**Hand-over after the visit to the pet-toy brand**

The customer sells online to people whose indoor cats are alone all day. They want a rechargeable ball that rolls about by itself, changes direction, lights up and goes quiet after a few minutes. A tap of the paw should wake it again. They plan on 300,000 a year. It is a cheap product, and one return eats the margin on several sales.

Most of their present returns are balls that arrive dead, choke on hair or lose a piece. Ours has to survive a fall from a 75 cm table and a 60 N bite anywhere. Nothing may come off at a 60 N pull, and the cat must never get at the battery. Expect drool, fluff and claws. It should be kind to teeth and skirting boards.

- Size: no more than 48 mm across, so that it rolls under furniture and fits their small mailer.
- Mass: no more than 40 g.
- Speed: up to about 1 m/s on a hard floor. It should also cope with a short-pile rug.
- Play: 45 minutes on a charge.
- Charging: from the USB-C cable in the box. Its plug has a grip of 12.35 by 6.5 mm and may be pushed in with 20 N.
- Control: one thumb switches it on and changes the mode, without a manual in hand. Thumbs can push with 50 N.

Nobody needs to steer it, and there is no app.

We mould small plastics and rubber and assemble by hand at benches. Moulds should open straight wherever they can, because each sliding tool has to earn its cost. The assemblers can press, plug, screw and glue, but we don't want them soldering inside a half-closed ball.

## Design

**What has to turn, and against what**

A sealed ball can only roll if something inside it pushes back. A motor swinging a loose weight is cheapest, but it shakes the ball about and won't hold 1 m/s. A small cart climbing the inside wall rolls well, but it wanders, so its charging socket never sits behind a fixed opening. I choose a pendulum: a bottom-heavy core hangs on an axis through the ball, and its motor turns the shell round it. Everything electric stays on the core, so no wire crosses the joint. The socket and button sit at one end of the axis, where a round opening in the shell finds them at any angle. A second motor could steer, but nobody asked for that.

The axis sets the diameter. From pole to pole I need 5.4 mm for skin, rear shell and drive socket, 8.9 for gears and rear bearing, 1.2 for the motor's plate, 12 for the cell on edge, 3.7 for wiring room, 0.8 for the board, 7.5 for an upright USB-C socket and 3.5 for the cap. That makes 43 mm.

**The core must not go over the top**

The core's weight is all that resists the motor. I estimate 20.6 g hanging 4.1 mm below the axis: 0.0206 × 9.81 × 4.1 = 0.83 mN m. The ballast supplies most of it. Its 6.2 g lies almost 10 mm below the axis and gives 0.60 mN m. Without it 0.23 would be left, less than half of the 0.55 that I allow for below.

A 10 × 8 × 12 mm brushed motor gives 0.1 mN m running and 0.45 at stall. Through 27:1 at 70 % efficiency that is 1.9 and 8.5 mN m at the shell. Switched hard on, it would throw the core round. So the controller ramps the power, from 10 % duty to full in 3 s, and down again before a stop or reversal. Gaining 0.97 m/s in 3 s takes 0.036 kg × 0.32 m/s² × 21.5 mm = 0.25 mN m. With the shell's own spin and floor drag I allow 0.55 at the peak. The price is that the ball gathers speed and never darts.

The same limit protects the gears. If a paw holds the shell, the core turns over inside and the motor doesn't stall.

**Gears in a shallow well**

13,000 rpm over 27 is 481 rpm, and at 135 mm a turn that is 1.08 m/s. Two stages of 5.2:1 would need 62-tooth wheels at module 0.3. The middle one would reach 11.1 + 9.5 = 20.6 mm from the axis, outside the shell's 19.2 mm inner radius. Three stages of 12 to 36 teeth fold up at 7.2 mm centres.

The last wheel is 2.5 mm wide, the others 1.2. If the train ever jams, stall puts 8.5 / 5.4 = 1.6 N on a tooth, about 8 MPa at its root. Pinion, two identical cluster gears and output gear are moulded in acetal, and all but the output gear have teeth and bore in the same mould half so that they run true. The last three turn on bought 1 × 8 mm steel pins. At this module the pins' positions matter most, so the carrier is piloted in the core's rear half with 0.02 mm a side.

The output gear is also the rear axle. Its 5.4 mm hub runs in the core, and a 4 mm hexagon behind it keys into the rear shell. At the front a hollow 14 mm journal runs in the shell's collar, with a PET washer at its shoulder. Each bearing carries about 0.1 N, so greased plastic is enough. End float is 0.2 mm each way.

**Filling the core**

Three ABS mouldings make the core. The rear half holds the gears. The carrier, a 1.2 mm plate, holds motor, cell, ballast and board. The front half is a clear dome, so LEDs on the board shine through it to the shell. The motor hangs 7.2 mm below the axis, where its weight helps.

The ballast is pressed and sintered steel, a plain prism that straddles the motor's sleeve. It stands on a 3.9 mm rib, far enough forward for the ball to rest with its axis level. Two foam buffers take up its tolerances.

The cell is a bought 80 mAh lithium pouch with its own protection board. The pocket leaves it room to swell. Cell and motor leads arrive soldered and end in keyed plugs. The cell's leads are too short to reach the motor's socket, so the two can't be swapped.

The charging plug pushes straight down on the circuit board, so a blade on the carrier stands right behind the socket. At its tip, 20 N over about 4.8 mm² is 4 MPa.

**A shell to keep teeth out**

Both shell halves are ABS with 1.3 mm walls, lapped 2.5 mm at the equator and cemented for life. Screws would allow a new cell, but they'd also give a cat a way in. The rear half pulls straight. The front half is milky, and its exposed ring glows round the cap. It needs two sliding jaws, because the cover's lip tucks 0.75 mm under the ring's rim where a claw can't lift it. That is the one place I spend money on slides.

The cover is a silicone skin, 1.25 mm thick and moulded 1.2 % small so that it grips. It closes over seam and far pole, which keeps hair out and softens knocks.

The cap is silicone too, and does three jobs: dust cover, button and sign. A round pad under it reaches the plunger at any angle of the shell. Once the switch bottoms, the soft cap settles on the journal, which takes most of a hard push. A loose cap would be swallowed, so it has a flat loop hooked over a peg inside the shell, and the core shuts the loop in.

**Order of work**

1. Stand two pins in the rear half, drop in the output and cluster gears and the third pin, and grease them.
2. Press the motor into the carrier and the pinion on its shaft, and lay the carrier on the pins.
3. Add ballast, buffers, padded cell and board, and plug in both leads.
4. Put the plunger in the dome, fit the dome with two screws, and run the core while it can still be opened.
5. Fit the washer, key the core into the rear shell, cement on the front shell with its cap, and stretch the skin over.

After that only the skin comes off. A dead cell ends the ball's life, which I accept for the cat's safety.

**Check against the brief**

- Size, 48 mm: met. It is 43 mm nominal and about 43.4 over the ribs once the skin is stretched on.
- Mass, 40 g: met on estimate. I budgeted 32 g, and the pieces add up nearer 36.
- Speed, 1 m/s: 1.08 m/s unloaded; to be tested on a floor.
- Rug: to be tested. The core's moment allows a slope of about 6 degrees (84 g mm of core over 36 g × 21.5 mm), so deep pile will stop it.
- Play, 45 minutes: met on paper with a new cell, and still to be tested. 80 mAh at 3.7 V is 0.30 Wh, and at 0.4 W that would last 44 minutes, a minute short. So the controller rests the motor longer between bursts, until the average is 0.35 W: 0.30 / 0.35 gives 51 minutes, at the price of a calmer ball. Worn to 80 % of its capacity, the cell gives 41, so the average must drop to 0.31 W.
- Bite, 60 N: not met on paper, and still to be tested. On plain wall the shell gives 0.4 × 60 × 19.85 / (2,200 × 1.3²) = 0.13 mm, against about 0.5 mm of room round the core. By shell theory a tooth's print 2 mm across makes about 45 MPa, and ABS yields near 40, so the wall must be thicker. The stress under a sharp tooth, the seam and the tether's window are what the test must show.
- Pull, 60 N: the cap's tether and peg hold on paper, and are still to be tested. The tether's two legs see 60 / 12.6 = 4.8 MPa, and tear at about 8. The peg is the weaker link: about 45 N pulls across it, with a lever of 1.2 mm to the wall that backs its outer edge and 2.7 mm to the floor above it. In a round peg of 2.6 mm that would make 31 to 70 MPa, and ABS yields near 40, so it might break. So the peg is a block, 2.6 mm along the pull and 4 mm across it, and the loop and its window are wide enough to suit. With its corners rounded the block has a section modulus of 4.3 mm³, and the longer lever makes 45 × 2.7 / 4.3 = 28 MPa. That leaves out the sharp corner at its root, which still needs a radius. No ball goes to a home with a cat until the peg has held 60 N. The skin's lip needs the same test, and if it lets go the skin must be bonded on. A claw may also open the cap, since a fingernail can, but the cap then stays on its loop.
- Battery out of reach: to be tested. The cemented seam keeps the cat out as long as it survives the bites and drops.
- Fall, 75 cm: not met on paper, and still to be tested. There is no slip clutch, so the gear teeth take the jolt. Stopping within the skin's 1.25 mm averages 600 times gravity, and the core can then twist with 600 × 0.83 = 500 mN m. Even a quarter of that would strip the teeth, so a clutch must be added before release.
- Thumb, 50 N: to be tested on the dome and the switch. At the core's rear thrust face it makes only 50 / 21.6 mm² = 2.3 MPa.
- Charging plug: its grip seats on the journal's end and clears the plunger by about 0.5 mm. Its corners reach 8.4 mm from the axis and the tether starts at 8.5, so the shell may have to be turned a little. That fit, and the 20 N push on the solder joints, are to be tested.
- Control and waking: there is one button under a power sign, and a vibration switch on the board feels a paw. To be tested with people and cats. Reversing, lights and going quiet hang on the controller's firmware, which isn't shown yet.
- Arriving dead: open. Jolts in the post can wake the ball and drain it, so the controller needs a shipping mode that only the button ends.
- Hair, drool and furniture: to be tested. Skin and cap cover the openings and soften knocks, but the bearings have no seals of their own.
- Cost: not costed, nor are moulds and benches worked out for 300,000 a year.

design.py (build123d, millimetres) builds the pieces and their assembly, and ends with product, the parts list, where each made piece names the folder of its shop programs. Its other words: bodies: what moves as one, the first standing still; joins: how the copies of a body hold; joints: a tree, each at 0 in the pose drawn; holds_by: the pair that keeps a setting, or hand, or load; stops: copies that meet at the end of a range; couples: gears, screws, belts and cables; rolls: how it runs on the floor; cables: drawn only; order: each copy with the way it comes from, and how far; show: about six seconds of the product at work; along: threaded on before the wire is fixed; limbs: a latch, tab or flap that bends as part of its piece; yearly: how many are made in a year; spec: the ratings, loads, sizes and flows of such a product; drives: what moves each axis; tolerances: datums, sizes and fits that matter, by piece. Part 1 of 2:

FILE: design.py
"""Self-rolling cat ball, 43 mm. A bottom-heavy core hangs in the shell on the axis through the cap, and its motor turns the shell.

The USB-A to USB-C charging cable lies loose in the box and is no piece of the ball.
"""

import math

from build123d import *


# Shells, core halves and carrier are built about the ball's centre: Z runs through the cap, -Y is the heavy side.
DRAFT = 0.6  # degrees, on ribs, bosses and bores
SLOPE = math.tan(math.radians(DRAFT))
FIT = 0.1  # play a side where mouldings run or slide
PILOT_FIT = 0.02  # play a side where they place the gears
END_FLOAT = 0.2  # of the core in the shell, each way
WALL = 1.0  # core mouldings
ROOT = 0.3  # radius of the inside corners that carry load

# Outside
BALL_R = 43 / 2
RING_R = 29.5 / 2
CAP_R = 21 / 2
GROOVES, GROOVE_STEP = 7, 11.5  # degrees of latitude apart, evenly about the equator
GROOVE_R, GROOVE_DEPTH, GROOVE_BLEND = 4, 0.3, 2
SIGN_R, SIGN_WIDTH, SIGN_DEPTH = 3.65, 0.9, 0.5  # the sunk power sign, by which a thumb finds the button
SIGN_GAP = 28  # degrees each side of the bar
SIGN_BAR = (-1.7, 4.2)
NOTCH_R, NOTCH_OUT, NOTCH_ANGLE = 6, 25.8, 23  # the nail notch: a ball scoop, so far from the centre and off the axis
NOTCH_BLEND, SEAM_BLEND = 0.8, 0.15  # round the notch; on the edges of ring, skin and sign

# Shell
SHELL_R, ROOM_R = 20.5, 19.2  # hard shell, outside and inside
SKIN_GRIP = 0.25  # the skin's bore is moulded and drawn so far into the shell, so it is stretched on by 1.2 %
LIP_FLOOR_R, LIP_LEDGE_Z, LIP_BLEND = 20.1, 12.6, 0.1  # groove for the skin's lip
TUCK_R, TUCK_Z = 14, 14.7  # the lip runs on under the ring's rim, where no claw gets beneath it
RIM_R, LAP_R, LAP_H, LAP_GAP = 18.5, 19.45, 2.5, 0.03  # plain lap joint at the equator, cemented
GLOW_R, GLOW_BAND = 20, (11.6, 12.9)  # the ring is thinned from inside, so that it glows
WELL_Z, WELL_FLOOR = 16.6, 1.1  # well under the cap
COLLAR_R, COLLAR_TOP, SOCKET_R = 8.2, 17.7, 3.8  # front bearing and rear drive socket
HEX_AF, HEX_DEPTH = 4, 3  # a slip fit that keys the output gear to the shell
CAP_ROOM_R, CAP_GROOVE, CAP_BEAD_Z = 20.3, 0.2, 17.2
CAP_SQUEEZE = 0.25  # the bead is so much higher than its groove is deep; the collar backs the skirt, which is squeezed by 9 %
CAP_PAD_R, CAP_PAD_Z = 4.5, 19.3  # presses the plunger at any angle of the shell

# Tether: a flat loop of the cap's own silicone, opposite the notch. It runs through a window in the well's floor and lies on the shell's inside,
# hooked over a peg, and the core shuts it in. It slides out until its bow meets the peg. It has no barb to pull through: its two legs, 12.6 mm2, tear at 100 N.
TETHER_T, TETHER_LEG, TETHER_TRAVEL = 1.5, 4.2, 6
TETHER_SLOPE = 42  # degrees; so it runs down from the skirt to touch the wall
HOOK_R, HOOK_D, HOOK_W, HOOK_ROUND = 12.05, 2.6, 4, 0.5  # the peg, a block: its place, its size along the pull and across it, and its corners
TETHER_PLAY = 0.15  # beside the peg and in the window

# Gear train: three stages of 12 to 36 teeth, 27 : 1
MODULE, PINION_TEETH, WHEEL_TEETH = 0.3, 12, 36
SHIFT, BACKLASH, PRESSURE_ANGLE = 0.3, 0.06, 20
STAGE = WHEEL_TEETH / PINION_TEETH
CENTRES = MODULE * (PINION_TEETH + WHEEL_TEETH) / 2
WHEEL_FACE, PINION_FACE, OUTPUT_FACE = 1.2, 3, 2.5  # the last stage is widest, for the jolt of a fall
END_PLAY = 0.15  # at each end of a cluster gear
LEVEL_Z, LEVEL_STEP = -7.6, 1.7  # front face of the first wheel, and from each wheel to the next
MOTOR_ANGLE, IDLER_ANGLE = -90, 20  # motor and second idler; the first closes their rhombus, its pinion 0.45 clear of the output wheel
PIN_D, PIN_L, PIN_BOSS_D = 1, 8, 2.5  # ISO 2338 pins
PINS_Z = (-14.7, -15.5, -15.3)  # their rear ends: first idler, second idler, output
PIN_PLAY, PIN_END = 0.01, 0.3  # the pins are a push fit in their seats, and are shut in at both ends
GEAR_PLAY, HUB_PLAY = 0.05, 0.1  # on the diameter. With all play taken up a mesh opens by 0.07, and its contact ratio is still 1.27
PINION_L, PINION_BORE_L, PINION_PRESS = 3.1, 2.3, 0.03  # pressed on to the floor of its blind bore: 3 % strain, and 30 times the stall torque
PRESS_BAND, BORE_BAND = (-0.04, 0.02), (-0.03, 0.03)  # tolerances: the pinion's bore; the other gears' bores and the pins' seats
HUB_R, HUB_CORE_D = 2.7, 2  # output gear
GATE_R, GATE_WELL_D = 2.5, 2.4  # each wheel's gate lies in a well outside the thrust face, so that its vestige passes under the next wheel's teeth
CLUSTER_WELL_DEPTH, OUTPUT_WELL_DEPTH = 0.4, 0.5

# Soft start. The hanging core resists 0.83 mN m, and goes over the top if the motor is switched hard on. So the controller ramps the bridge's duty:
# every burst starts at START_DUTY and rises evenly to full in RAMP_SECONDS, and falls at that rate before it stops or reverses. That asks about 0.4 mN m of the core.
# Between pulses the bridge shorts the motor (slow decay), so that the speed follows the duty evenly.
START_DUTY, RAMP_SECONDS, RAMP_TORQUE = 0.1, 3, 0.00055  # the last in N m: the most that a ramp asks on a hard floor

# Core. It hangs in two plain bearings, journal and hub; 0.1 N on each at 480 rpm is under 0.002 MPa m/s.
# Bearings, gears and plunger are greased at assembly; the grease is no piece
DRUM_R, DRUM_END_R = 17.2, 16.3  # the front half is a dome, 0.5 clear of the tether; the rear half narrows to its ledge
DECK_Z, PLATE = -6, 1.2  # motor carrier
LEDGE_Z = DECK_Z - PLATE
GATE_FLAT = 0.6  # on the carrier's rim, so that the gate's vestige stays clear of the pilot
GEAR_WELL_R, GEAR_WELL_Z, GEAR_FLOOR_R, GEAR_FLOOR_Z = 13.2, -11.6, 10.3, -14
GEAR_FLOOR = 1.5  # thicker than the walls: it carries a thumb's push or a fall to the rear bearing
WHEEL_BAY_R, WHEEL_BAY_Z = 6, -9.3  # in the well's wall, for the first wheel
BEARING_R, BEARING_Z = 4, -15.9  # rear bearing boss and its thrust face
SHOULDER_Z = 13.6
JOURNAL_R, JOURNAL_Z = 7, 18
WASHER_R, WASHER_BORE_R, WASHER_T = 10.2, 7.2, 0.25
SCREW_D, SCREW_L, SCREW_HEAD_D, SCREW_HEAD_H = 1.4, 5, 2.7, 1.15  # thread-forming, so they lock themselves; 2 d of full thread engage
SCREW_X, SCREW_SEAT_Z, PILOT_D, PILOT_DEPTH = 14.9, 2, 1.1, 4.8
BOSS_R, DOWEL_R, DOWEL_H = 1.6, 1.3, 1  # screw bosses, whose tips locate the front half
SLEEVE_H, SLEEVE_WALL = 7, 1.15  # round the motor
CRUSH_D, CRUSH = 0.8, 0.03  # four ribs in the sleeve grip the can
CELL_WALL, CELL_WALL_H, BLADE_W = 1.4, 6, 5
POCKET_L, POCKET_WALL, POCKET_PLAY = 24, 1, 0.5  # round the cell, with room for it to swell and 1.5 more at its board
POST_CIRCLE_R, POST_ANGLES, POST_D, PEG_D = 9.4, (200, 340, 90), 2.4, 1.2  # the first two carry pegs
BALLAST_R, BALLAST_Y, BALLAST_H, BALLAST_PLAY = 15.1, -5.2, 7.7, 0.15
BALLAST_Z, SEAT_R, SEAT_ARC = -2.1, 12.75, 110  # it stands on a curved rib, so far forward that the ball balances with its axis level
FINGER_T, BALLAST_FINGER_R, BALLAST_FINGER_ANGLES, MOTOR_FINGER_R = 1.1, 12, (232, 308), 9.6
BUFFER_L, BUFFER_W, BUFFER_T, BUFFER_SQUEEZE = 4, 3, 1.5, 0.5  # foam between ballast and fingers takes up the tolerances
LED_R, LIGHT_ANGLE = 8.8, 125  # the LEDs shine at the ring through the clear dome

# Electric parts
MOTOR_D, MOTOR_FLATS, MOTOR_L = 10, 8, 12  # size M10
MOTOR_NOSE_D, MOTOR_NOSE_L, MOTOR_SHAFT_D, MOTOR_SHAFT_L = 4, 0.8, 1, 3.6
MOTOR_TAG_X, MOTOR_TAG_H, MOTOR_RPM = 3.2, 1.4, 13000
CELL_L, CELL_T, CELL_W, CELL_BOARD_L, CELL_BOARD_T = 20, 5, 12, 2, 3.6  # pouch 501220
PAD_L, PAD_W, PAD_T, PAD_CORNER = 20, 5, 0.5, 1  # one sticks the cell in, one guards it from the board's parts
BOARD_R, BOARD_T, BOARD_Z = 11.5, 0.8, 9.7
BOARD_NOTCH_R, BOARD_NOTCH_Y = 1, -9.2  # the motor's finger passes here
BOARD_TOP = BOARD_Z + BOARD_T
USB_SHELL, USB_MOUTH, USB_TONGUE, USB_DEPTH = (8.94, 3.16), (8.34, 2.56), (6.69, 0.7), 6.2  # USB Type-C receptacle
USB_Y, USB_LEGS, USB_LEG_HOLE = -2.5, (4.8, 4.3), 0.7
USB_PEG_X, USB_PEG_D, USB_PEG_HOLE = 3.75, 0.5, 0.66  # land pattern GT-USB-7051, with a drilled hole for each peg
SWITCH_Y, SWITCH_BODY, SWITCH_H, SWITCH_BUTTON_D, SWITCH_TRAVEL = 2.5, (3.9, 2.9, 1.5), 2, 1.8, 0.25
PLUNGER_D, PLUNGER_TOP, FLANGE_D, FLANGE_H = 2.4, 18.7, 3.6, 1
PLUNGER_PLAY = 0.3  # under its guide, so that no tolerance holds the switch down
SHAKE_AT, SHAKE_ANGLE, SHAKE_SIZE = (8.8, 1.3), -90, (5, 2, 2)  # vibration switch, about 7 from the nearer motor tag
LEAD_ANGLES, LEAD_SOCKET_R = (55, 125), 7.8  # cell, motor
LEAD_SOCKET, LEAD_MOUTH, LEAD_PITCH = (4, 4.25, 2.9), 2.6, 1  # JST SH, two poles, side entry
LEAD_PLUG, LEAD_PLUG_IN, LEAD_GRIP = (3, 5, 1.9), 3, 0.04
WIRE_D, WIRE_BEND = 0.6, 1.9  # 30 AWG


def polar(r, angle):
    return (r * math.cos(math.radians(angle)), r * math.sin(math.radians(angle)))


def on_ball(ball_r, r):
    """The point (r, z) of a sphere's front half that lies r from the axis."""
    return (r, math.sqrt(ball_r**2 - r**2))


def at_height(ball_r, z):
    """The point (r, z) of a sphere that lies z before its centre."""
    return on_ball(ball_r, z)[::-1]


def behind(point):
    return (point[0], -point[1])


MOTOR_AT = polar(CENTRES, MOTOR_ANGLE)
IDLER_AT = polar(CENTRES, IDLER_ANGLE)
IDLERS_AT = [(MOTOR_AT[0] + IDLER_AT[0], MOTOR_AT[1] + IDLER_AT[1], LEVEL_Z), (*IDLER_AT, LEVEL_Z - LEVEL_STEP)]
OUTPUT_Z = LEVEL_Z - 2 * LEVEL_STEP
GEARS_AT = [*IDLERS_AT, (0, 0, OUTPUT_Z)]
CLUSTER_L = WHEEL_FACE + PINION_FACE
COLLAR_Z = SHOULDER_Z + WASHER_T + END_FLOAT
SOCKET_Z = BEARING_Z - END_FLOAT
BALLAST_TOP = BALLAST_Z + BALLAST_H
FINGERS = [*[(BALLAST_FINGER_R, angle, BALLAST_TOP + BUFFER_T - BUFFER_SQUEEZE) for angle in BALLAST_FINGER_ANGLES], (MOTOR_FINGER_R, MOTOR_ANGLE, DECK_Z + MOTOR_L + FIT)]
CARRIER_R = DRUM_END_R - WALL - PILOT_FIT
SCREWS_AT = [(SCREW_X, 0), (-SCREW_X, 0)]
POSTS_AT = [polar(POST_CIRCLE_R, angle) for angle in POST_ANGLES]
CELL_WALL_Y = MOTOR_AT[1] + MOTOR_FLATS / 2 + 2 * FIT + CELL_WALL  # the face that the pad sticks to
CELL_X, CELL_Y = (CELL_L - POCKET_L) / 2 + POCKET_PLAY, CELL_WALL_Y + PAD_T + CELL_T / 2  # the middle of the pouch
TETHER_R, EYE_R = ROOM_R - TETHER_T, HOOK_W / 2 + TETHER_PLAY  # the tether's belly, and half the gap between its legs
EYE_ROUND = HOOK_ROUND + TETHER_PLAY  # inside corners of its bow, which fit the peg's
EYE_LATITUDE = math.degrees(math.acos((HOOK_R + HOOK_D / 2) / TETHER_R) - (TETHER_TRAVEL - EYE_R) / TETHER_R)  # the centre of its bow
PLUNGER_Z = BOARD_TOP + SWITCH_H
FOOT = (Align.CENTER, Align.CENTER, Align.MIN)
HEAD = (Align.CENTER, Align.CENTER, Align.MAX)


def lip_line():
    """Where skin and front shell meet behind the ring: down the ring's rim, in under it, along the groove's floor and out over its ledge."""
    return [on_ball(BALL_R, RING_R), (RING_R, TUCK_Z), (TUCK_R, TUCK_Z), on_ball(LIP_FLOOR_R, TUCK_R), at_height(LIP_FLOOR_R, LIP_LEDGE_Z), at_height(SHELL_R, LIP_LEDGE_Z)]


def bead(r, z, height, half=0.5):
    """A snap bead on a round wall, with a ramp on each side, from below upward."""
    return [(r, z - half), (r + height, z), (r, z + half)]


def corners(section, *points):
    """The corners of a section nearest to the given points."""
    return [section.vertices().sort_by_distance((*point, 0))[0] for point in points]


def feet(part, z, d):
    """The circles at height z where bosses of about the diameter d meet their floor."""
    return part.edges().filter_by(GeomType.CIRCLE).filter_by(lambda edge: abs(edge.arc_center.Z - z) < 0.01 and abs(2 * edge.radius - d) < 0.4 and edge.is_closed)


def gear_outline(teeth, shift, turn=0):
    """Involute spur teeth with full-round roots; the first tooth points `turn` degrees from +X."""
    alpha = math.radians(PRESSURE_ANGLE)
    pitch_r = MODULE * teeth / 2
    base_r, tip_r, root_r = pitch_r * math.cos(alpha), pitch_r + MODULE * (1 + shift), pitch_r - MODULE * (1.25 - shift)
    thickness = MODULE * (math.pi / 2 + 2 * shift * math.tan(alpha)) - BACKLASH / 2
    involute = lambda angle: math.tan(angle) - angle
    half = lambda r: math.degrees(thickness / (2 * pitch_r) + involute(alpha) - involute(math.acos(base_r / r)))
    radii = [base_r + (tip_r - base_r) * step for step in (0, 0.4, 1)]
    pitch = 360 / teeth
    with BuildSketch() as outline:
        with BuildLine():
            for tooth in range(teeth):
                at = turn + tooth * pitch
                rising, falling = ([polar(r, at + side * half(r)) for r in radii] for side in (-1, 1))
                ThreePointArc(*rising)
                ThreePointArc(rising[-1], polar(tip_r, at), falling[-1])
                ThreePointArc(*falling[::-1])
                ThreePointArc(falling[0], polar(root_r, at + pitch / 2), polar(base_r, at + pitch - half(base_r)))
        make_face()
    return outline.sketch


def pinion_outline():
    return gear_outline(PINION_TEETH, SHIFT)


def wheel_outline():
    return gear_outline(WHEEL_TEETH, -SHIFT, 180 / WHEEL_TEETH)


def motor_outline(grow=0.0):
    """The section of the motor's can, a circle with two flats, grown all round."""
    with BuildSketch() as outline:
        Circle(MOTOR_D / 2 + grow)
        Rectangle(2 * MOTOR_D, MOTOR_FLATS + 2 * grow, mode=Mode.INTERSECT)
    return outline.sketch


def screw_bays(r, reach):
    """Two bays, round about the screws and running out to `reach` from the axis."""
    with BuildSketch() as bays:
        with PolarLocations(SCREW_X, 2):
            Circle(r)
            Rectangle(reach - SCREW_X, 2 * r, align=(Align.MIN, Align.CENTER))
    return bays.sketch


def tether_face(depth, r):
    """A face of the tether, `depth` under its back: the point of its straight run at radius r, and the point where it turns on to its sphere."""
    bend = polar(ROOM_R - depth, 90 - TETHER_SLOPE)
    return (r, bend[1] + (bend[0] - r) * math.tan(math.radians(TETHER_SLOPE))), bend


def make_skin():
    lip, bore = lip_line(), SHELL_R - SKIN_GRIP
    grip = at_height(bore, LIP_LEDGE_Z - 2)
    with BuildPart() as skin:
        with BuildSketch(Plane.XZ) as section:
            with BuildLine():
                ThreePointArc((0, -BALL_R), (BALL_R, 0), lip[0])  # smooth, closed far pole
                Polyline(*lip, grip)
                ThreePointArc(grip, (bore, 0), (0, -bore))
                Line((0, -bore), (0, -BALL_R))
            make_face()
            spread = GROOVE_STEP * (GROOVES - 1)
            with PolarLocations(BALL_R + GROOVE_R - GROOVE_DEPTH, GROOVES, -spread / 2, spread, endpoint=True):
                Circle(GROOVE_R, mode=Mode.SUBTRACT)
            fillet([v for v in section.vertices() if v.X > RING_R + 1 and abs(math.hypot(v.X, v.Y) - BALL_R) < 0.001], GROOVE_BLEND)
            fillet(corners(section, *lip[1:]), LIP_BLEND)
            fillet(corners(section, lip[0]), SEAM_BLEND)
        revolve(axis=Axis.Z)
    return skin.part


def make_cap():
    """Silicone of 60 Shore A. It is the button, and covers the charging socket."""
    edge, skirt, pad = on_ball(BALL_R, CAP_R), on_ball(CAP_ROOM_R, COLLAR_R), on_ball(CAP_ROOM_R, CAP_PAD_R + 0.5)
    with BuildPart() as cap:
        with BuildSketch(Plane.XZ) as section:
            with BuildLine():
                RadiusArc((0, BALL_R), edge, BALL_R)
                Polyline(edge, *bead(CAP_R, CAP_BEAD_Z, CAP_GROOVE + CAP_SQUEEZE)[::-1], (CAP_R - 0.2, WELL_Z), (COLLAR_R + ROOT, WELL_Z), (COLLAR_R, WELL_Z + ROOT), skirt)
                RadiusArc(skirt, pad, -CAP_ROOM_R)
                Polyline(pad, (CAP_PAD_R, CAP_PAD_Z), (0, CAP_PAD_Z), (0, BALL_R))
            make_face()
            fillet(corners(section, edge), 0.2)
            fillet(corners(section, skirt), ROOT)
        revolve(axis=Axis.Z)
        with BuildPart(mode=Mode.SUBTRACT):  # power sign, of even depth
            with BuildSketch(Plane.XY.offset(BALL_R)):
                with BuildLine(mode=Mode.PRIVATE) as ring:
                    CenterArc((0, 0), SIGN_R, 90 + SIGN_GAP, 360 - 2 * SIGN_GAP)
                SlotArc(ring.line.edge(), SIGN_WIDTH)
                with Locations((0, sum(SIGN_BAR) / 2)):
                    SlotCenterToCenter(SIGN_BAR[1] - SIGN_BAR[0], SIGN_WIDTH, rotation=90)
            extrude(amount=-3 * SIGN_DEPTH)
            Sphere(BALL_R - SIGN_DEPTH, rotation=(0, 90, 0), mode=Mode.SUBTRACT)
        fillet(cap.edges().filter_by(lambda edge: (edge @ 0.5).length > BALL_R - 0.01 and (edge @ 0.5).Z > CAP_ROOM_R and edge.geom_type != GeomType.CIRCLE), SEAM_BLEND)
        with BuildPart():  # tether: a leaf that follows the shell's inside, cut to a loop
            back, belly = tether_face(0, CAP_R - ROOT), tether_face(TETHER_T, COLLAR_R + ROOT)
            with BuildSketch(Plane.XZ.rotated((0, 0, 120))) as leaf:
                with BuildLine():
                    Polyline(belly[1], belly[0], (belly[0][0], CAP_BEAD_Z), (back[0][0], CAP_BEAD_Z), *back)
                    RadiusArc(back[1], (ROOM_R, 0), ROOM_R)
                    Line((ROOM_R, 0), (TETHER_R, 0))
                    RadiusArc((TETHER_R, 0), belly[1], -TETHER_R)
                make_face()
                fillet(corners(leaf, belly[0]), 2 * ROOT)
            revolve(axis=Axis.Z, revolution_arc=120)
            with BuildSketch(Plane(Rot(0, EYE_LATITUDE - 90, 0))):
                with Locations((BALL_R / 2, 0)):
                    RectangleRounded(BALL_R + 2 * (EYE_R + TETHER_LEG), 2 * (EYE_R + TETHER_LEG), EYE_ROUND + TETHER_LEG)
                    RectangleRounded(BALL_R + 2 * EYE_R, 2 * EYE_R, EYE_ROUND, mode=Mode.SUBTRACT)
            extrude(amount=BALL_R, mode=Mode.INTERSECT)
    return cap.part


def make_front_shell():
    lip, edge = lip_line(), on_ball(BALL_R, CAP_R)
    bore, under, lap = JOURNAL_R + FIT, WELL_Z - WELL_FLOOR, LAP_R + LAP_GAP
    glow = [on_ball(GLOW_R, r) for r in GLOW_BAND]
    roof, rim = on_ball(ROOM_R, GLOW_BAND[1] + 0.05), at_height(ROOM_R, LAP_H + FIT)
    with BuildPart() as shell:
        with BuildSketch(Plane.XZ) as section:
            with BuildLine():
                RadiusArc(lip[-1], (SHELL_R, 0), SHELL_R)
                Polyline(*lip)
                RadiusArc(edge, lip[0], BALL_R)  # the light ring
                Polyline(edge, *bead(CAP_R, CAP_BEAD_Z, CAP_GROOVE)[::-1], (CAP_R - 0.2, WELL_Z), (COLLAR_R + ROOT, WELL_Z), (COLLAR_R, WELL_Z + ROOT),
                         (COLLAR_R, COLLAR_TOP), (bore, COLLAR_TOP), (bore + 0.04, COLLAR_Z + 0.3), (bore + 0.3, COLLAR_Z), (COLLAR_R, COLLAR_Z), (COLLAR_R, under),
                         (GLOW_BAND[0] - 0.05, under), *glow, roof)
                RadiusArc(roof, rim, ROOM_R)
                Polyline(rim, (lap - LAP_H * SLOPE, LAP_H + FIT), (lap, ROOT), (lap + ROOT, 0), (SHELL_R, 0))
            make_face()
            fillet(corners(section, (COLLAR_R, under), (COLLAR_R, COLLAR_TOP), *glow), ROOT)
            fillet(corners(section, *lip[1:]), LIP_BLEND)
            fillet(corners(section, lip[0], edge), SEAM_BLEND)
        revolve(axis=Axis.Z)
        notch = Plane.YZ.rotated((0, NOTCH_ANGLE, 0))
        with BuildSketch(notch) as scoop:  # the nail notch, with a blend that runs out just over the ring
            with Locations((0, NOTCH_OUT)):
                Rectangle(NOTCH_R, NOTCH_R, align=(Align.MIN, Align.MAX))
            Circle(BALL_R + 0.01, mode=Mode.SUBTRACT)
            with Locations((0, NOTCH_OUT)):
                Circle(NOTCH_R)
            Rectangle(BALL_R, NOTCH_OUT, align=Align.MIN, mode=Mode.INTERSECT)
            fillet(corners(scoop, on_ball(BALL_R, NOTCH_R / 2)), NOTCH_BLEND)
        revolve(axis=Axis(notch.origin, notch.y_dir), mode=Mode.SUBTRACT)
        with BuildPart(mode=Mode.SUBTRACT):  # the tether's window, with a rounded roof that it slides on
            eave, foot = tether_face(-FIT / 2, CAP_R + CAP_GROOVE)
            with BuildSketch(Plane.XZ) as window:
                Polygon((COLLAR_R, foot[1]), foot, eave, (eave[0], CAP_BEAD_Z), (COLLAR_R, CAP_BEAD_Z), align=None)
                fillet(corners(window, eave), 1)
            revolve(axis=Axis.Z)
            Box(BALL_R, 2 * (EYE_R + TETHER_LEG + TETHER_PLAY), BALL_R, align=(Align.MAX, Align.CENTER, Align.MIN), mode=Mode.INTERSECT)
        with BuildPart() as peg:  # it ends flush with the tether's belly, with a rounded edge
            with BuildSketch():
                with Locations((-HOOK_R, 0)):
                    RectangleRounded(HOOK_D, HOOK_W, HOOK_ROUND)
            extrude(amount=BALL_R)
            Sphere(GLOW_R + FIT, mode=Mode.INTERSECT)
            Sphere(TETHER_R, mode=Mode.SUBTRACT)
            fillet(peg.faces().filter_by(GeomType.SPHERE).sort_by(Axis.Z)[0].edges(), 0.2)
    return shell.part


def make_rear_shell():
    rim, boss = behind(on_ball(ROOM_R, RIM_R - 0.1)), behind(on_ball(ROOM_R, SOCKET_R + 0.05))
    tip = LAP_R - LAP_H * SLOPE
    with BuildPart() as shell:
        with BuildSketch(Plane.XZ) as section:
            with BuildLine():
                RadiusArc((SHELL_R, 0), (0, -SHELL_R), SHELL_R)
                Polyline((SHELL_R, 0), (LAP_R, 0), (tip, LAP_H - 0.4), (tip - 0.2, LAP_H), (RIM_R, LAP_H), rim)
                RadiusArc(rim, boss, ROOM_R)
                Polyline(boss, (SOCKET_R, SOCKET_Z), (0, SOCKET_Z), (0, -SHELL_R))
            make_face()
            fillet(corners(section, boss), 2 * ROOT)
            fillet(corners(section, (LAP_R, 0)), ROOT)
        revolve(axis=Axis.Z)
        with BuildSketch(Plane.XY.offset(SOCKET_Z)):
            RegularPolygon((HEX_AF + FIT) / 2, 6, major_radius=False)
        extrude(amount=-HEX_DEPTH - 0.3, taper=DRAFT, mode=Mode.SUBTRACT)
        chamfer(shell.faces().filter_by(Plane.XY).filter_by_position(Axis.Z, SOCKET_Z - 0.01, SOCKET_Z + 0.01).edges().filter_by(GeomType.LINE), 0.3)
    return shell.part


def make_core_rear_half():
    bore, floor, thrust = HUB_R + HUB_PLAY / 2, GEAR_FLOOR_Z - GEAR_FLOOR, OUTPUT_Z - OUTPUT_FACE - END_FLOAT
    wheel_bay, bay_depth = Location((*IDLERS_AT[0][:2], WHEEL_BAY_Z)), LEDGE_Z - WHEEL_BAY_Z
    with BuildPart() as half:
        with BuildSketch(Plane.XZ) as outside:
            Polygon((0, BEARING_Z), (BEARING_R, BEARING_Z), (BEARING_R + 0.05, floor), (GEAR_FLOOR_R + 0.1, floor), (GEAR_WELL_R + WALL, GEAR_WELL_Z - 0.55),
                    (GEAR_WELL_R + WALL + 0.1, LEDGE_Z - WALL), (DRUM_END_R, LEDGE_Z - WALL), (DRUM_R - 0.02, -WALL), (DRUM_R, 0), (0, 0), align=None)
            fillet(corners(outside, (BEARING_R, floor), (GEAR_WELL_R + WALL, LEDGE_Z - WALL)), ROOT - 0.05)
            fillet(corners(outside, (GEAR_WELL_R + WALL, GEAR_WELL_Z), (GEAR_FLOOR_R, floor), (DRUM_END_R, LEDGE_Z - WALL)), WALL)
        revolve(axis=Axis.Z)
        with Locations(wheel_bay * Pos(0, 0, -WALL)):
            Cone(WHEEL_BAY_R + WALL, WHEEL_BAY_R + WALL + 0.1, bay_depth + WALL, align=FOOT)
        with BuildSketch(Plane.XZ) as room:
            Polygon((0, 0), (0, BEARING_Z), (bore, BEARING_Z), (bore + 0.02, thrust - 0.3), (bore + 0.3, thrust), (BEARING_R, thrust), (BEARING_R + 0.05, GEAR_FLOOR_Z),
                    (GEAR_FLOOR_R, GEAR_FLOOR_Z), (GEAR_WELL_R, GEAR_WELL_Z), (GEAR_WELL_R + 0.1, LEDGE_Z), (DRUM_END_R - WALL, LEDGE_Z),
                    (DRUM_END_R - WALL + 0.01, DECK_Z), (DRUM_R - WALL, 0), align=None)  # a close pilot for the carrier, with the taper as its lead-in
            fillet(corners(room, (DRUM_END_R - WALL, LEDGE_Z), (BEARING_R, GEAR_FLOOR_Z)), ROOT - 0.05)
            fillet(corners(room, (GEAR_WELL_R, GEAR_WELL_Z), (GEAR_FLOOR_R, GEAR_FLOOR_Z)), 2 * ROOT)
        revolve(axis=Axis.Z, mode=Mode.SUBTRACT)
        with Locations(wheel_bay):
            Cone(WHEEL_BAY_R, WHEEL_BAY_R + 0.05, bay_depth, align=FOOT, mode=Mode.SUBTRACT)
        for angle in BALLAST_FINGER_ANGLES:  # two ribs keep the ballast against the motor's sleeve
            with BuildSketch(Plane.XZ.rotated((0, 0, angle))):
                rib = CARRIER_R + FIT / 2
                Polygon((rib, DECK_Z), (DRUM_END_R - WALL / 2, DECK_Z), (DRUM_R - WALL / 2, 0), (rib + 0.4, 0), (rib + 0.05, -0.6), align=None)
            extrude(amount=FINGER_T / 2, both=True)
        extrude(Plane.XY.offset(LEDGE_Z) * screw_bays(BOSS_R + 0.1, DRUM_END_R - 0.1), -LEDGE_Z, taper=DRAFT)
        with Locations(*SCREWS_AT):
            Cone(DOWEL_R, DOWEL_R - 0.1, DOWEL_H, align=FOOT)
            with Locations((0, 0, DOWEL_H)):
                Cylinder(PILOT_D / 2, PILOT_DEPTH, align=HEAD, mode=Mode.SUBTRACT)
        for (x, y, z), pin_z in zip(IDLERS_AT, PINS_Z):  # a boss behind each cluster gear, with the seat of its pin
            top = z - CLUSTER_L - END_PLAY
            with Locations((x, y, GEAR_FLOOR_Z)):
                Cone(PIN_BOSS_D / 2 + 0.03, PIN_BOSS_D / 2, top - GEAR_FLOOR_Z, align=FOOT)
                Cone(PIN_BOSS_D / 2, PIN_BOSS_D / 2 + 0.1, GEAR_FLOOR_Z - pin_z + 0.8, align=HEAD)
            with Locations((x, y, top)):
                CounterSinkHole((PIN_D + PIN_PLAY) / 2, PIN_D / 2 + 0.2, top - pin_z, 90)
        fillet(feet(half, GEAR_FLOOR_Z, PIN_BOSS_D) + feet(half, floor, PIN_BOSS_D), ROOT)
    return half.part


def make_core_front_half():
    ceiling, guide_z = SHOULDER_Z - WALL, PLUNGER_Z + FLANGE_H + PLUNGER_PLAY
    shoulder, vault = at_height(DRUM_R, SHOULDER_Z), at_height(DRUM_R - WALL, ceiling)
    with BuildPart() as half:
        extrude(screw_bays(BOSS_R + WALL, DRUM_R + 1), SHOULDER_Z, taper=-DRAFT)
        for r, angle, tip in FINGERS:  # two hold the ballast down through buffers; the third is a hard stop over the motor
            with BuildSketch(Plane.XY.offset(tip)):
                with Locations(Location(polar(r, angle), angle)):
                    Rectangle(DRUM_R - r, FINGER_T, align=(Align.MIN, Align.CENTER))
            extrude(amount=ceiling + WALL / 2 - tip, taper=-DRAFT)
        with Locations(*[(x, y, BOARD_TOP) for x, y in POSTS_AT]):  # pads that clamp the board on its posts
            Cone(POST_D / 2 - 0.1, POST_D / 2, ceiling + WALL / 2 - BOARD_TOP, align=FOOT)
        Sphere(DRUM_R - WALL / 2, rotation=(0, 0, 45), mode=Mode.INTERSECT)  # all these end in the dome's wall
        with BuildSketch(Plane.YZ) as section:
            with BuildLine():
                RadiusArc(shoulder, (DRUM_R, 0), DRUM_R)
                Polyline(shoulder, (JOURNAL_R, SHOULDER_Z), (JOURNAL_R - 0.04, JOURNAL_Z - 0.4), (JOURNAL_R - 0.4, JOURNAL_Z), (0, JOURNAL_Z),
                         (0, JOURNAL_Z - WALL), (JOURNAL_R - WALL - 0.08, JOURNAL_Z - WALL), (JOURNAL_R - WALL, ceiling), vault)
                RadiusArc(vault, (DRUM_R - WALL, 0), DRUM_R - WALL)
                Line((DRUM_R - WALL, 0), (DRUM_R, 0))
            make_face()
            fillet(corners(section, shoulder, vault, (JOURNAL_R - WALL, ceiling)), 2 * ROOT)
            fillet(corners(section, (JOURNAL_R - WALL, JOURNAL_Z - WALL)), ROOT)
            fillet(corners(section, (JOURNAL_R, SHOULDER_Z)), FIT)
        revolve(axis=Axis.Z)
        with Locations((0, SWITCH_Y, guide_z)):  # plunger guide
            Cone(PLUNGER_D / 2 + WALL, PLUNGER_D / 2 + WALL + 0.08, JOURNAL_Z - guide_z, align=FOOT)
        extrude(Plane.XY.offset(SCREW_SEAT_Z) * screw_bays(BOSS_R, DRUM_R + 1), SHOULDER_Z, taper=-DRAFT, mode=Mode.SUBTRACT)
        with Locations(*SCREWS_AT):
            Cone(DOWEL_R + FIT / 2, DOWEL_R - FIT / 2, DOWEL_H, align=FOOT, mode=Mode.SUBTRACT)
            Cylinder(SCREW_D / 2 + FIT, SCREW_SEAT_Z, align=FOOT, mode=Mode.SUBTRACT)
        with Locations((0, SWITCH_Y, guide_z)):
            Cone(PLUNGER_D / 2 + FIT + 0.05, PLUNGER_D / 2 + FIT, JOURNAL_Z - guide_z, align=FOOT, mode=Mode.SUBTRACT)
            Cone(PLUNGER_D / 2 + FIT + 0.3, PLUNGER_D / 2, 0.4, align=FOOT, mode=Mode.SUBTRACT)
        with BuildSketch(Plane.XY.offset(JOURNAL_Z)):
            with Locations((0, USB_Y)):
                SlotOverall(USB_SHELL[0] + 2 * FIT, USB_SHELL[1] + 2 * FIT)
        extrude(amount=-WALL, taper=-5, mode=Mode.SUBTRACT)
    return half.part


def make_motor_carrier():
    reach, wall_y = BOARD_Z - DECK_Z, CELL_WALL_Y - CELL_WALL / 2
    pocket_w = PAD_T + CELL_T + POCKET_PLAY
    deck = Plane.XY.offset(DECK_Z)
    with BuildPart() as carrier:
        extrude(deck * Pos(*MOTOR_AT) * motor_outline(FIT / 2 + SLEEVE_WALL), SLEEVE_H, taper=DRAFT)
        extrude(deck * Pos(*MOTOR_AT) * motor_outline(FIT / 2), SLEEVE_H, taper=-DRAFT, mode=Mode.SUBTRACT)
        chamfer(carrier.faces().sort_by(Axis.Z)[-1].inner_wires().edges(), 0.3)
        with Locations((*MOTOR_AT, DECK_Z)):
            for across, angle in ((MOTOR_D, 0), (MOTOR_FLATS, 90)):
                with PolarLocations((across + CRUSH_D) / 2 - CRUSH, 2, angle):
                    Cylinder(CRUSH_D / 2, SLEEVE_H - 2, align=FOOT)
                    with Locations((0, 0, SLEEVE_H - 2)):
                        Cone(CRUSH_D / 2, CRUSH_D / 4, 1, align=FOOT)
        with BuildSketch(Plane.XZ) as plate:
            Polygon((0, LEDGE_Z), (CARRIER_R, LEDGE_Z), (CARRIER_R, DECK_Z), (0, DECK_Z), align=None)
            chamfer(corners(plate, (CARRIER_R, LEDGE_Z)), ROOT)
        revolve(axis=Axis.Z)
        extrude(deck * screw_bays(BOSS_R + 0.1 + PILOT_FIT, DRUM_R), -PLATE, mode=Mode.SUBTRACT)  # the screw bosses clock it
        with Locations((0, CARRIER_R - GATE_FLAT, LEDGE_Z)):
            Box(CARRIER_R, GATE_FLAT + FIT, PLATE, align=(Align.CENTER, Align.MIN, Align.MIN), mode=Mode.SUBTRACT)
        with BuildSketch(Plane.XZ.rotated((0, 0, MOTOR_ANGLE - SEAT_ARC / 2))):  # the ballast's seat
            with Locations((SEAT_R, DECK_Z)):
                Trapezoid(FINGER_T, BALLAST_Z - DECK_Z, 90 - DRAFT, align=(Align.CENTER, Align.MIN))
        revolve(axis=Axis.Z, revolution_arc=SEAT_ARC)
        with BuildSketch(deck):  # cell pocket
            with Locations((0, CELL_WALL_Y - CELL_WALL)):
                RectangleRounded(POCKET_L + 2 * POCKET_WALL, CELL_WALL + pocket_w + POCKET_WALL, CELL_WALL, align=(Align.CENTER, Align.MIN))
        extrude(amount=CELL_WALL_H, taper=DRAFT)
        with BuildSketch(deck):
            with Locations((0, CELL_WALL_Y)):
                RectangleRounded(POCKET_L, pocket_w, POCKET_PLAY, align=(Align.CENTER, Align.MIN))
        extrude(amount=CELL_WALL_H, taper=-DRAFT, mode=Mode.SUBTRACT)
        with BuildSketch(deck.offset(CELL_WALL_H)):  # blade that backs the board under the USB socket
            with Locations((0, wall_y)):
                Rectangle(BLADE_W, CELL_WALL - 0.2)
        extrude(amount=reach - CELL_WALL_H, taper=DRAFT)
        with Locations(*[(x, y, DECK_Z) for x, y in POSTS_AT]):
            Cone(POST_D / 2 + reach * SLOPE, POST_D / 2, reach, align=FOOT)
        with Locations(*[(x, y, BOARD_Z) for x, y in POSTS_AT[:2]]):
            Cone(PEG_D / 2, PEG_D / 2 - 0.1, BOARD_T - FIT, align=FOOT)
        with Locations(Location((*MOTOR_AT, LEDGE_Z), (180, 0, 0))):  # the motor's nose is piloted here; the counterbore clears the pinion
            CounterBoreHole(MOTOR_NOSE_D / 2 + PILOT_FIT, MOTOR_NOSE_D / 2 + 0.5, PLATE - MOTOR_NOSE_L, PLATE)
        with Locations((*MOTOR_AT, DECK_Z)):
            CounterSinkHole(MOTOR_NOSE_D / 2, MOTOR_NOSE_D / 2 + 0.2, PLATE, 90)
        for (x, y, z), pin_z, end_play in zip(GEARS_AT, PINS_Z, (END_PLAY, END_PLAY, END_FLOAT + FIT)):  # the output's boss stands clear, so that the shell's thrust faces meet first
            with Locations(Location((x, y, z + end_play), (180, 0, 0))):
                Cone(PIN_BOSS_D / 2 + 0.05, PIN_BOSS_D / 2, LEDGE_Z - z - end_play, align=HEAD)
                CounterSinkHole((PIN_D + PIN_PLAY) / 2, PIN_D / 2 + 0.2, pin_z + PIN_L + PIN_END - z - end_play, 90)
        fillet(feet(carrier, LEDGE_Z, PIN_BOSS_D), ROOT / 2)
        fillet(feet(carrier, DECK_Z, POST_D), 2 * ROOT)
    return carrier.part


def make_motor_pinion():
    with BuildPart() as pinion:
        extrude(pinion_outline(), -PINION_L)
        CounterSinkHole((MOTOR_SHAFT_D - PINION_PRESS) / 2, MOTOR_SHAFT_D / 2 + 0.15, PINION_BORE_L, 90)
    return pinion.part


def make_cluster_gear():
    with BuildPart() as gear:
        extrude(wheel_outline(), -WHEEL_FACE)
        extrude(Plane.XY.offset(-WHEEL_FACE) * pinion_outline(), -PINION_FACE)
        with Locations(Location((0, 0, -CLUSTER_L), (180, 0, 0))):
            CounterSinkHole((PIN_D + GEAR_PLAY) / 2, PIN_D / 2 + 0.2, CLUSTER_L, 90)
        with Locations((GATE_R, 0, 0)):
            Cone(GATE_WELL_D / 2 - CLUSTER_WELL_DEPTH / 2, GATE_WELL_D / 2, CLUSTER_WELL_DEPTH, align=HEAD, mode=Mode.SUBTRACT)
    return gear.part


def make_output_gear():
    """Wheel, hub journal and drive hexagon in one; the wheel's front face is z = 0."""
    shoulder, bore_end = SOCKET_Z - OUTPUT_Z, PINS_Z[2] - OUTPUT_Z - FIT
    with BuildPart() as gear:
        extrude(wheel_outline(), -OUTPUT_FACE)
        with BuildSketch(Plane.XZ):
            Polygon((0, shoulder), (HUB_R - 0.2, shoulder), (HUB_R - 0.03, shoulder + 0.2), (HUB_R, -OUTPUT_FACE), (0, -OUTPUT_FACE), align=None)
        revolve(axis=Axis.Z)
        with BuildSketch(Plane.XY.offset(shoulder)):
            RegularPolygon(HEX_AF / 2, 6, major_radius=False)
        extrude(amount=-HEX_DEPTH, taper=DRAFT)
        chamfer(gear.edges().group_by(Axis.Z)[0], 0.3)
        CounterSinkHole((PIN_D + GEAR_PLAY) / 2, PIN_D / 2 + 0.3, -bore_end, 90)
        with Locations((0, 0, shoulder - HEX_DEPTH)):  # cored out, up to the web that shuts the pin in
            Cone(HUB_CORE_D / 2, HUB_CORE_D / 2 - 0.1, bore_end - shoulder + HEX_DEPTH - WALL, align=FOOT, mode=Mode.SUBTRACT)
        with Locations((GATE_R, 0, 0)):
            Cone(GATE_WELL_D / 2 - OUTPUT_WELL_DEPTH / 2, GATE_WELL_D / 2, OUTPUT_WELL_DEPTH, align=HEAD, mode=Mode.SUBTRACT)
    return gear.part


def make_ballast():
    with BuildPart() as ballast:
        with BuildSketch() as plan:
            Circle(BALLAST_R)
            with Locations((0, BALLAST_Y)):
                Rectangle(2 * DRUM_R, 2 * DRUM_R, align=(Align.CENTER, Align.MIN), mode=Mode.SUBTRACT)
            with Locations(MOTOR_AT):
                add(motor_outline(FIT / 2 + SLEEVE_WALL + BALLAST_PLAY), mode=Mode.SUBTRACT)  # straddles the motor's sleeve
            fillet(plan.vertices(), 1)
        extrude(amount=BALLAST_H)
    return ballast.part


def make_plunger():
    with BuildPart() as plunger:
        Cylinder(FLANGE_D / 2, FLANGE_H, align=FOOT)
        Cone(PLUNGER_D / 2 + 0.04, PLUNGER_D / 2 - 0.02, PLUNGER_TOP - PLUNGER_Z, align=FOOT)
        fillet(plunger.edges().group_by(Axis.Z)[-1], 0.3)
    return plunger.part


def make_thrust_washer():
    with BuildPart() as washer:
        with BuildSketch():
            Circle(WASHER_R)
            Circle(WASHER_BORE_R, mode=Mode.SUBTRACT)
        extrude(amount=WASHER_T)
    return washer.part


def make_cell_pad():
    with BuildPart() as pad:
        with BuildSketch():
            RectangleRounded(PAD_L, PAD_W, PAD_CORNER)
        extrude(amount=PAD_T)
    return pad.part


def make_buffer():
    with BuildPart() as buffer:
        with BuildSketch():
            RectangleRounded(BUFFER_W, BUFFER_L, PAD_CORNER)
        extrude(amount=BUFFER_T)
    return buffer.part


def make_board():
    with BuildPart() as board:
        with BuildSketch():
            Circle(BOARD_R)
            with Locations((0, -BOARD_R)):
                SlotOverall(2 * (BOARD_R + BOARD_NOTCH_Y), 2 * BOARD_NOTCH_R, rotation=90, mode=Mode.SUBTRACT)
            with Locations(*POSTS_AT[:2]):
                Circle((PEG_D + FIT) / 2, mode=Mode.SUBTRACT)
            with Locations((0, USB_Y)), GridLocations(*USB_LEGS, 2, 2):
                Circle(USB_LEG_HOLE / 2, mode=Mode.SUBTRACT)
            with Locations((0, USB_Y)), GridLocations(2 * USB_PEG_X, 0, 2, 1):
                Circle(USB_PEG_HOLE / 2, mode=Mode.SUBTRACT)
        extrude(amount=BOARD_T)
    return board.part


# Bought parts


def make_motor_can():
    """The front face is z = 0, and the shaft points to -Z."""
    with BuildPart() as can:
        extrude(motor_outline(), MOTOR_L)
        fillet(can.edges().group_by(Axis.Z)[0], 0.4)
        Cylinder(MOTOR_NOSE_D / 2, MOTOR_NOSE_L, align=HEAD)
        with Locations((0, 0, MOTOR_L)):
            Cylinder(MOTOR_NOSE_D / 2 - 0.5, 0.5, align=FOOT)
            with GridLocations(2 * MOTOR_TAG_X, 0, 2, 1):
                Box(0.3, 1.4, MOTOR_TAG_H, align=FOOT)  # solder tags
        with Locations((0, 0, -MOTOR_NOSE_L)):
            Cylinder(MOTOR_SHAFT_D / 2 + 0.03, MOTOR_L, align=FOOT, mode=Mode.SUBTRACT)
    return can.part


def make_motor_shaft():
    with BuildPart() as shaft:
        with Locations((0, 0, -MOTOR_SHAFT_L)):
            Cylinder(MOTOR_SHAFT_D / 2, MOTOR_SHAFT_L + MOTOR_L - MOTOR_NOSE_L - FIT, align=FOOT)
        chamfer(shaft.edges().group_by(Axis.Z)[0], 0.1)
    return shaft.part


def make_gear_pin():
    with BuildPart() as pin:
        Cylinder(PIN_D / 2, PIN_L, align=FOOT)
        chamfer(pin.edges().filter_by(GeomType.CIRCLE), 0.1)
    return pin.part


def make_core_screw():
    with BuildPart() as screw:
        with BuildSketch(Plane.XZ):
            Polygon((0, -SCREW_L), (0.15, -SCREW_L), (SCREW_D / 2, 0.8 * SCREW_D - SCREW_L), (SCREW_D / 2, 0), (SCREW_HEAD_D / 2, 0),
                    (SCREW_HEAD_D / 2, SCREW_HEAD_H), (0, SCREW_HEAD_H), align=None)
        revolve(axis=Axis.Z)
        fillet(screw.edges().filter_by(GeomType.CIRCLE).group_by(Axis.Z)[-1], 0.45)
        with Locations((0, 0, SCREW_HEAD_H)), PolarLocations(0, 2, 0, 180):
            Box(1.5, 0.35, 0.7, align=HEAD, mode=Mode.SUBTRACT)  # cross recess
    return screw.part


def make_cell():
    """Stands on its long edge; the protection board lies under tape at +X."""
    with BuildPart() as cell:
        Box(CELL_L, CELL_T, CELL_W, align=FOOT)
        fillet(cell.edges().filter_by(Axis.X), 1)
        with Locations(((CELL_L + CELL_BOARD_L) / 2, 0, CELL_W / 2)):
            Box(CELL_BOARD_L, CELL_BOARD_T, CELL_W - 1)
        fillet(cell.edges().group_by(Axis.X)[-1], 0.4)
    return cell.part


def make_usb_socket():
    height = JOURNAL_Z - BOARD_TOP
    with BuildPart() as socket:
        with BuildSketch():
            SlotOverall(*USB_SHELL)
        extrude(amount=height)
        with BuildSketch(Plane.XY.offset(height)):
            SlotOverall(*USB_MOUTH)
        extrude(amount=-USB_DEPTH, mode=Mode.SUBTRACT)
        with Locations((0, 0, height - USB_DEPTH)):
            Box(*USB_TONGUE, USB_DEPTH - 1, align=FOOT)
        with GridLocations(USB_LEGS[0], 0, 2, 1):
            Box(0.8, USB_LEGS[1] + 0.5, 0.3, align=FOOT)
        with GridLocations(*USB_LEGS, 2, 2):
            Cylinder(USB_LEG_HOLE / 2 - FIT, BOARD_T + 0.2, align=HEAD)
        with GridLocations(2 * USB_PEG_X, 0, 2, 1):
            Cylinder(USB_PEG_D / 2, BOARD_T - FIT, align=HEAD)
    return socket.part


def make_switch_body():
    with BuildPart() as body:
        Box(*SWITCH_BODY, align=FOOT)
        Box(SWITCH_BODY[0] + 0.9, 1.4, 0.15, align=FOOT)  # terminals
        with Locations((0, 0, SWITCH_H - 1 - SWITCH_TRAVEL)):
            Cylinder(SWITCH_BUTTON_D / 2 + 0.04, SWITCH_H, align=FOOT, mode=Mode.SUBTRACT)
    return body.part


def make_switch_button():
    with BuildPart() as button:
        with Locations((0, 0, SWITCH_H)):
            Cylinder(SWITCH_BUTTON_D / 2, 1, align=HEAD)
    return button.part


def make_vibration_switch():
    length, width, height = SHAKE_SIZE
    with BuildPart() as switch:
        with Locations((0, 0, height / 2)):
            Cylinder(width / 2 - 0.1, length - 1, rotation=(0, 90, 0))  # the tube round the spring
        with GridLocations(length - 0.8, 0, 2, 1):
            Box(0.8, width, height, align=FOOT)  # end caps, soldered down
    return switch.part


def make_lead_socket():
    """The mouth faces -Y."""
    with BuildPart() as socket:
        with Locations((0, -LEAD_MOUTH, LEAD_SOCKET[2] / 2)):
            Box(*LEAD_SOCKET, align=(Align.CENTER, Align.MIN, Align.CENTER))
            Box(LEAD_PLUG[0] - LEAD_GRIP, LEAD_PLUG_IN, LEAD_PLUG[2] - LEAD_GRIP, align=(Align.CENTER, Align.MIN, Align.CENTER), mode=Mode.SUBTRACT)
            with Locations((0, 0, 0.5)):
                Box(LEAD_PLUG[0] + 0.5, LEAD_PLUG_IN, 0.5, align=(Align.CENTER, Align.MIN, Align.CENTER), mode=Mode.SUBTRACT)  # keyways
        with Locations((0, LEAD_SOCKET[1] - LEAD_MOUTH, 0)), GridLocations(LEAD_PITCH, 0, 2, 1):
            Box(0.25, 1.4, 0.2, align=FOOT)  # solder tails
    return socket.part


def make_lead_plug():
    """Drawn where it sits in its socket."""
    with BuildPart() as plug:
        with Locations((0, LEAD_PLUG_IN - LEAD_MOUTH, LEAD_SOCKET[2] / 2)):
            Box(*LEAD_PLUG, align=(Align.CENTER, Align.MAX, Align.CENTER))
            with Locations((0, 0, 0.5)):
                Box(LEAD_PLUG[0] + 0.4, LEAD_PLUG[1], 0.4, align=(Align.CENTER, Align.MAX, Align.CENTER))  # keys
            with Locations((0, -LEAD_PLUG[1], 0)):
                Box(LEAD_SOCKET[0], 0.8, LEAD_SOCKET[2] - 0.3, align=(Align.CENTER, Align.MIN, Align.CENTER))  # grip
    return plug.part

CORE = Location((0, 0, BALL_R), (90, 0, 0))  # as it rests and rolls: the axis level, the ballast down
UNDER_BOARD = CORE * Pos(0, 0, BOARD_Z)
LEADS = [Rot(0, 0, angle + 90) * Pos(0, -LEAD_SOCKET_R, BOARD_Z) * Rot(0, 180, 0) for angle in LEAD_ANGLES]

if __name__ == "__main__":
    cluster, pin, screw, pad, buffer = make_cluster_gear(), make_gear_pin(), make_core_screw(), make_cell_pad(), make_buffer()
    lead_socket, lead_plug = make_lead_socket(), make_lead_plug()
    assembly = Compound(children=[
        CORE * make_core_rear_half(),  # Core rear half-1
        CORE * make_core_front_half(),  # Core front half-1
        CORE * make_motor_carrier(),  # Motor carrier-1
        *[CORE * Pos(x, y, SCREW_SEAT_Z) * screw for x, y in SCREWS_AT],  # Core screw
        *[CORE * Pos(x, y, z) * pin for (x, y, _), z in zip(GEARS_AT, PINS_Z)],  # Gear pin
        *[CORE * Pos(place) * Rot(0, 0, turn) * cluster for place, turn in zip(IDLERS_AT, (0, IDLER_ANGLE))],  # Cluster gear
        CORE * Pos(0, 0, OUTPUT_Z) * make_output_gear(),  # Output gear-1
        CORE * Pos(*MOTOR_AT, DECK_Z) * make_motor_can(),  # Motor can-1
        CORE * Pos(*MOTOR_AT, DECK_Z) * make_motor_shaft(),  # Motor shaft-1
        CORE * Pos(*MOTOR_AT, DECK_Z - MOTOR_SHAFT_L + PINION_BORE_L) * Rot(0, 0, IDLER_ANGLE) * make_motor_pinion(),  # Motor pinion-1
        CORE * Pos(0, 0, BALLAST_Z) * make_ballast(),  # Ballast-1
        *[CORE * Rot(0, 0, angle) * Pos(SEAT_R, 0, BALLAST_TOP) * buffer for angle in BALLAST_FINGER_ANGLES],  # Buffer
        CORE * Pos(CELL_X, CELL_Y, DECK_Z) * make_cell(),  # Cell-1
        CORE * Pos(CELL_X, CELL_WALL_Y, DECK_Z + 1 + PAD_W / 2) * Rot(-90, 0, 0) * pad,  # Cell pad-1
        CORE * Pos(CELL_X + 1, CELL_Y + 1, DECK_Z + CELL_W) * pad,  # Cell pad-2
        UNDER_BOARD * make_board(),  # Board-1
        CORE * Pos(0, USB_Y, BOARD_TOP) * make_usb_socket(),  # USB socket-1
        CORE * Pos(0, SWITCH_Y, BOARD_TOP) * make_switch_body(),  # Switch body-1
        CORE * Pos(0, SWITCH_Y, BOARD_TOP) * make_switch_button(),  # Switch button-1
        UNDER_BOARD * Location(SHAKE_AT, SHAKE_ANGLE) * Rot(180, 0, 0) * make_vibration_switch(),  # Vibration switch-1
        *[CORE * place * lead_socket for place in LEADS],  # Lead socket
        *[CORE * place * lead_plug for place in LEADS],  # Lead plug
        CORE * Pos(0, SWITCH_Y, PLUNGER_Z) * make_plunger(),  # Plunger-1
        CORE * Pos(0, 0, SHOULDER_Z) * make_thrust_washer(),  # Thrust washer-1
        CORE * make_rear_shell(),  # Rear shell-1
        CORE * make_front_shell(),  # Front shell-1
        CORE * make_skin(),  # Skin-1
        CORE * make_cap(),  # Cap-1
    ])


def at(x, y, z, frame=CORE):
    """A point of the core, in the product's frame."""
    return list((frame * Pos(x, y, z)).position)


def way(x, y, z, frame=CORE):
    return list((Vector(at(x, y, z, frame)) - frame.position).normalized())


FRONT, BACK = way(0, 0, 1), way(0, 0, -1)
BLUE = "#82c3e0 rubber"
MOTOR = "small brushed DC motor M10, 10 x 8 x 12, 3.7 V, 13000 rpm, 0.25 A and 0.45 mN m at stall, 1 mm shaft"
SWITCH = "tactile switch 3.9 x 2.9 x 2, surface mount, 1.6 N, 12 V 50 mA"


def put(*copies, travel, come=FRONT):
    return {"put": list(copies), "from": come, "travel": travel}


def close_bores(d, *points, band=BORE_BAND):
    """The bores of diameter d whose axes pass through the points are held to the band."""
    return {"features": [{"at": list(point), "d": d, "size": list(band)} for point in points]}


def lead(angle, side, finish, *rest):
    """One wire: out of the plug at `angle`, down in a loop inside the core's wall, then through `rest`, pairs of point and heading."""
    plug = CORE * Rot(0, 0, angle) * Pos(LEAD_SOCKET_R + LEAD_MOUTH + LEAD_PLUG[1] - LEAD_PLUG_IN, side * LEAD_PITCH / 2, BOARD_Z - LEAD_SOCKET[2] / 2)
    loop = [["core", at(0, 0, 0, plug), way(1, 0, 0, plug)], ["core", at(WIRE_BEND, 0, -WIRE_BEND, plug), BACK]]
    return {"d": WIRE_D, "finish": finish, "through": loop + [["core", at(*point), way(*heading)] for point, heading in rest]}


CELL_LEADS = (CELL_X + CELL_L / 2 + CELL_BOARD_L / 2, CELL_Y + CELL_BOARD_T / 2)  # they leave by the side of its board
TAG_Z = DECK_Z + MOTOR_L + MOTOR_TAG_H - WIRE_D / 2

product = {
    "name": "Self-rolling interactive cat ball",
    "yearly": 300000,
    "pieces": {
        "Skin": {"folder": "skin", "material": "silicone", "finish": BLUE},
        "Cap": {"folder": "cap", "material": "silicone", "finish": BLUE},
        "Front shell": {"folder": "front_shell", "material": "ABS", "finish": "translucent white plastic"},  # milky, so that the ring glows
        "Rear shell": {"folder": "rear_shell", "material": "ABS", "finish": "white plastic"},
        "Core front half": {"folder": "core_front_half", "material": "ABS", "finish": "clear"},  # the transparent grade (MABS)
        "Core rear half": {"folder": "core_rear_half", "material": "ABS", "finish": "#e4e4de plastic"},
        "Motor carrier": {"folder": "motor_carrier", "material": "ABS", "finish": "dark grey plastic"},
        "Motor pinion": {"folder": "motor_pinion", "material": "acetal (POM)", "finish": "#f0ead6 plastic"},
        "Cluster gear": {"folder": "cluster_gear", "material": "acetal (POM)", "finish": "#f0ead6 plastic"},
        "Output gear": {"folder": "output_gear", "material": "acetal (POM)", "finish": "#f0ead6 plastic"},
        "Plunger": {"folder": "plunger", "material": "acetal (POM)", "finish": "black plastic"},
        "Ballast": {"folder": "ballast", "material": "sintered steel", "finish": "zinc steel"},
        "Thrust washer": {"folder": "thrust_washer", "material": "PET", "finish": "clear"},
        "Cell pad": {"folder": "cell_pad", "material": "foam", "finish": "black foam"},
        "Buffer": {"folder": "buffer", "material": "foam", "finish": "black foam"},
        "Board": {"folder": "board", "material": "FR4", "finish": "green"},
        "Motor can": {"bought": MOTOR, "material": "steel", "finish": "zinc steel", "grams": 3.2},
        "Motor shaft": {"bought": MOTOR, "material": "steel", "finish": "steel", "grams": 0.09},
        "Cell": {"bought": "lithium polymer pouch cell 501220, 3.7 V, 80 mAh, 5 C, 22 long with leads and a protection board against overcharge, deep discharge and shorts", "material": "foil pouch, lithium polymer", "finish": "silver foil", "grams": 2.2},
        "USB socket": {"bought": "USB-C receptacle, 16 pins, upright, 7.5 high, with two pegs, land pattern GT-USB-7051, 5 V 3 A", "material": "stainless steel", "finish": "nickel", "grams": 0.45},
        "Switch body": {"bought": SWITCH, "material": "pa6", "finish": "steel", "grams": 0.04},
        "Switch button": {"bought": SWITCH, "material": "pom", "finish": "black plastic", "grams": 0.005},
        "Vibration switch": {"bought": "spring vibration switch 5 x 2 x 2, surface mount, 12 V 20 mA", "material": "brass", "finish": "brass", "grams": 0.05},
        "Lead socket": {"bought": "JST SH header SM02B-SRSS-TB, 2 poles, 1 A", "material": "pa6", "finish": "#efe6cf plastic", "grams": 0.05},
        "Lead plug": {"bought": "JST SH plug SHR-02V-S-B, 2 poles, 1 A, crimped on its leads", "material": "pa6", "finish": "white plastic", "grams": 0.04},
        "Gear pin": {"bought": f"ISO2338 {PIN_D}x{PIN_L}"},
        "Core screw": {"bought": f"TAPPING {SCREW_D}x{SCREW_L}"},
    },
    "bodies": {
        "core": ["Core rear half-1"],
        "shell": ["Rear shell-1", "Front shell-1", "Skin-1", "Cap-1", "Output gear-1"],
        "first idler": ["Cluster gear-1"],
        "second idler": ["Cluster gear-2"],
        "rotor": ["Motor shaft-1", "Motor pinion-1"],
        "button": ["Switch button-1"],
        "plunger": ["Plunger-1"],
    },
    "joins": [
        ["Motor pinion-1", "Motor shaft-1", "press"],
        # Buffers and pads stick by their own adhesive
        ["Buffer-1", "Ballast-1", "glue"], ["Buffer-2", "Ballast-1", "glue"],
        ["Cell pad-1", "Motor carrier-1", "glue"], ["Cell-1", "Cell pad-1", "glue"], ["Cell pad-2", "Cell-1", "glue"],
        *[[part, "Board-1", "solder"] for part in ("USB socket-1", "Switch body-1", "Vibration switch-1", "Lead socket-1", "Lead socket-2")],
        ["Lead plug-1", "Lead socket-1", "press"], ["Lead plug-2", "Lead socket-2", "press"],  # plugged in, and held by the connector's friction
        ["Front shell-1", "Rear shell-1", "glue"],  # shut for life, so that no cat gets at the cell
        ["Skin-1", "Front shell-1", "snap"],  # stretched over both halves, with its lip under the ring's rim
        ["Cap-1", "Front shell-1", "snap"],  # the bead lets go to a fingernail; the tether stays on its peg
    ],
    "joints": [
        {"name": "drive", "type": "hinge", "on": "core", "moves": "shell", "at": at(0, 0, 0), "axis": FRONT},
        {"name": "second idler", "type": "hinge", "on": "core", "moves": "second idler", "at": at(*IDLERS_AT[1]), "axis": FRONT},
        {"name": "first idler", "type": "hinge", "on": "core", "moves": "first idler", "at": at(*IDLERS_AT[0]), "axis": FRONT},
        {"name": "rotor", "type": "hinge", "on": "core", "moves": "rotor", "at": at(*MOTOR_AT, DECK_Z), "axis": FRONT},
        {"name": "button", "type": "slide", "on": "core", "moves": "button", "at": at(0, SWITCH_Y, PLUNGER_Z), "axis": BACK, "range": [0, SWITCH_TRAVEL],
         "holds_by": ["Switch button-1", "Switch body-1"]},
        # The plunger lies loose on the button and slides in the core's guide; the thumb reaches it through the cap
        {"name": "plunger", "type": "slide", "on": "button", "moves": "plunger", "at": at(0, SWITCH_Y, PLUNGER_Z), "axis": FRONT, "range": [0, PLUNGER_PLAY]},
    ],
    "stops": [
        {"joint": "plunger", "at": 0, "between": ["Plunger-1", "Switch button-1"]},
        {"joint": "plunger", "at": PLUNGER_PLAY, "between": ["Plunger-1", "Core front half-1"]},
        {"joint": "button", "at": SWITCH_TRAVEL, "between": ["Switch button-1", "Switch body-1"]},
    ],
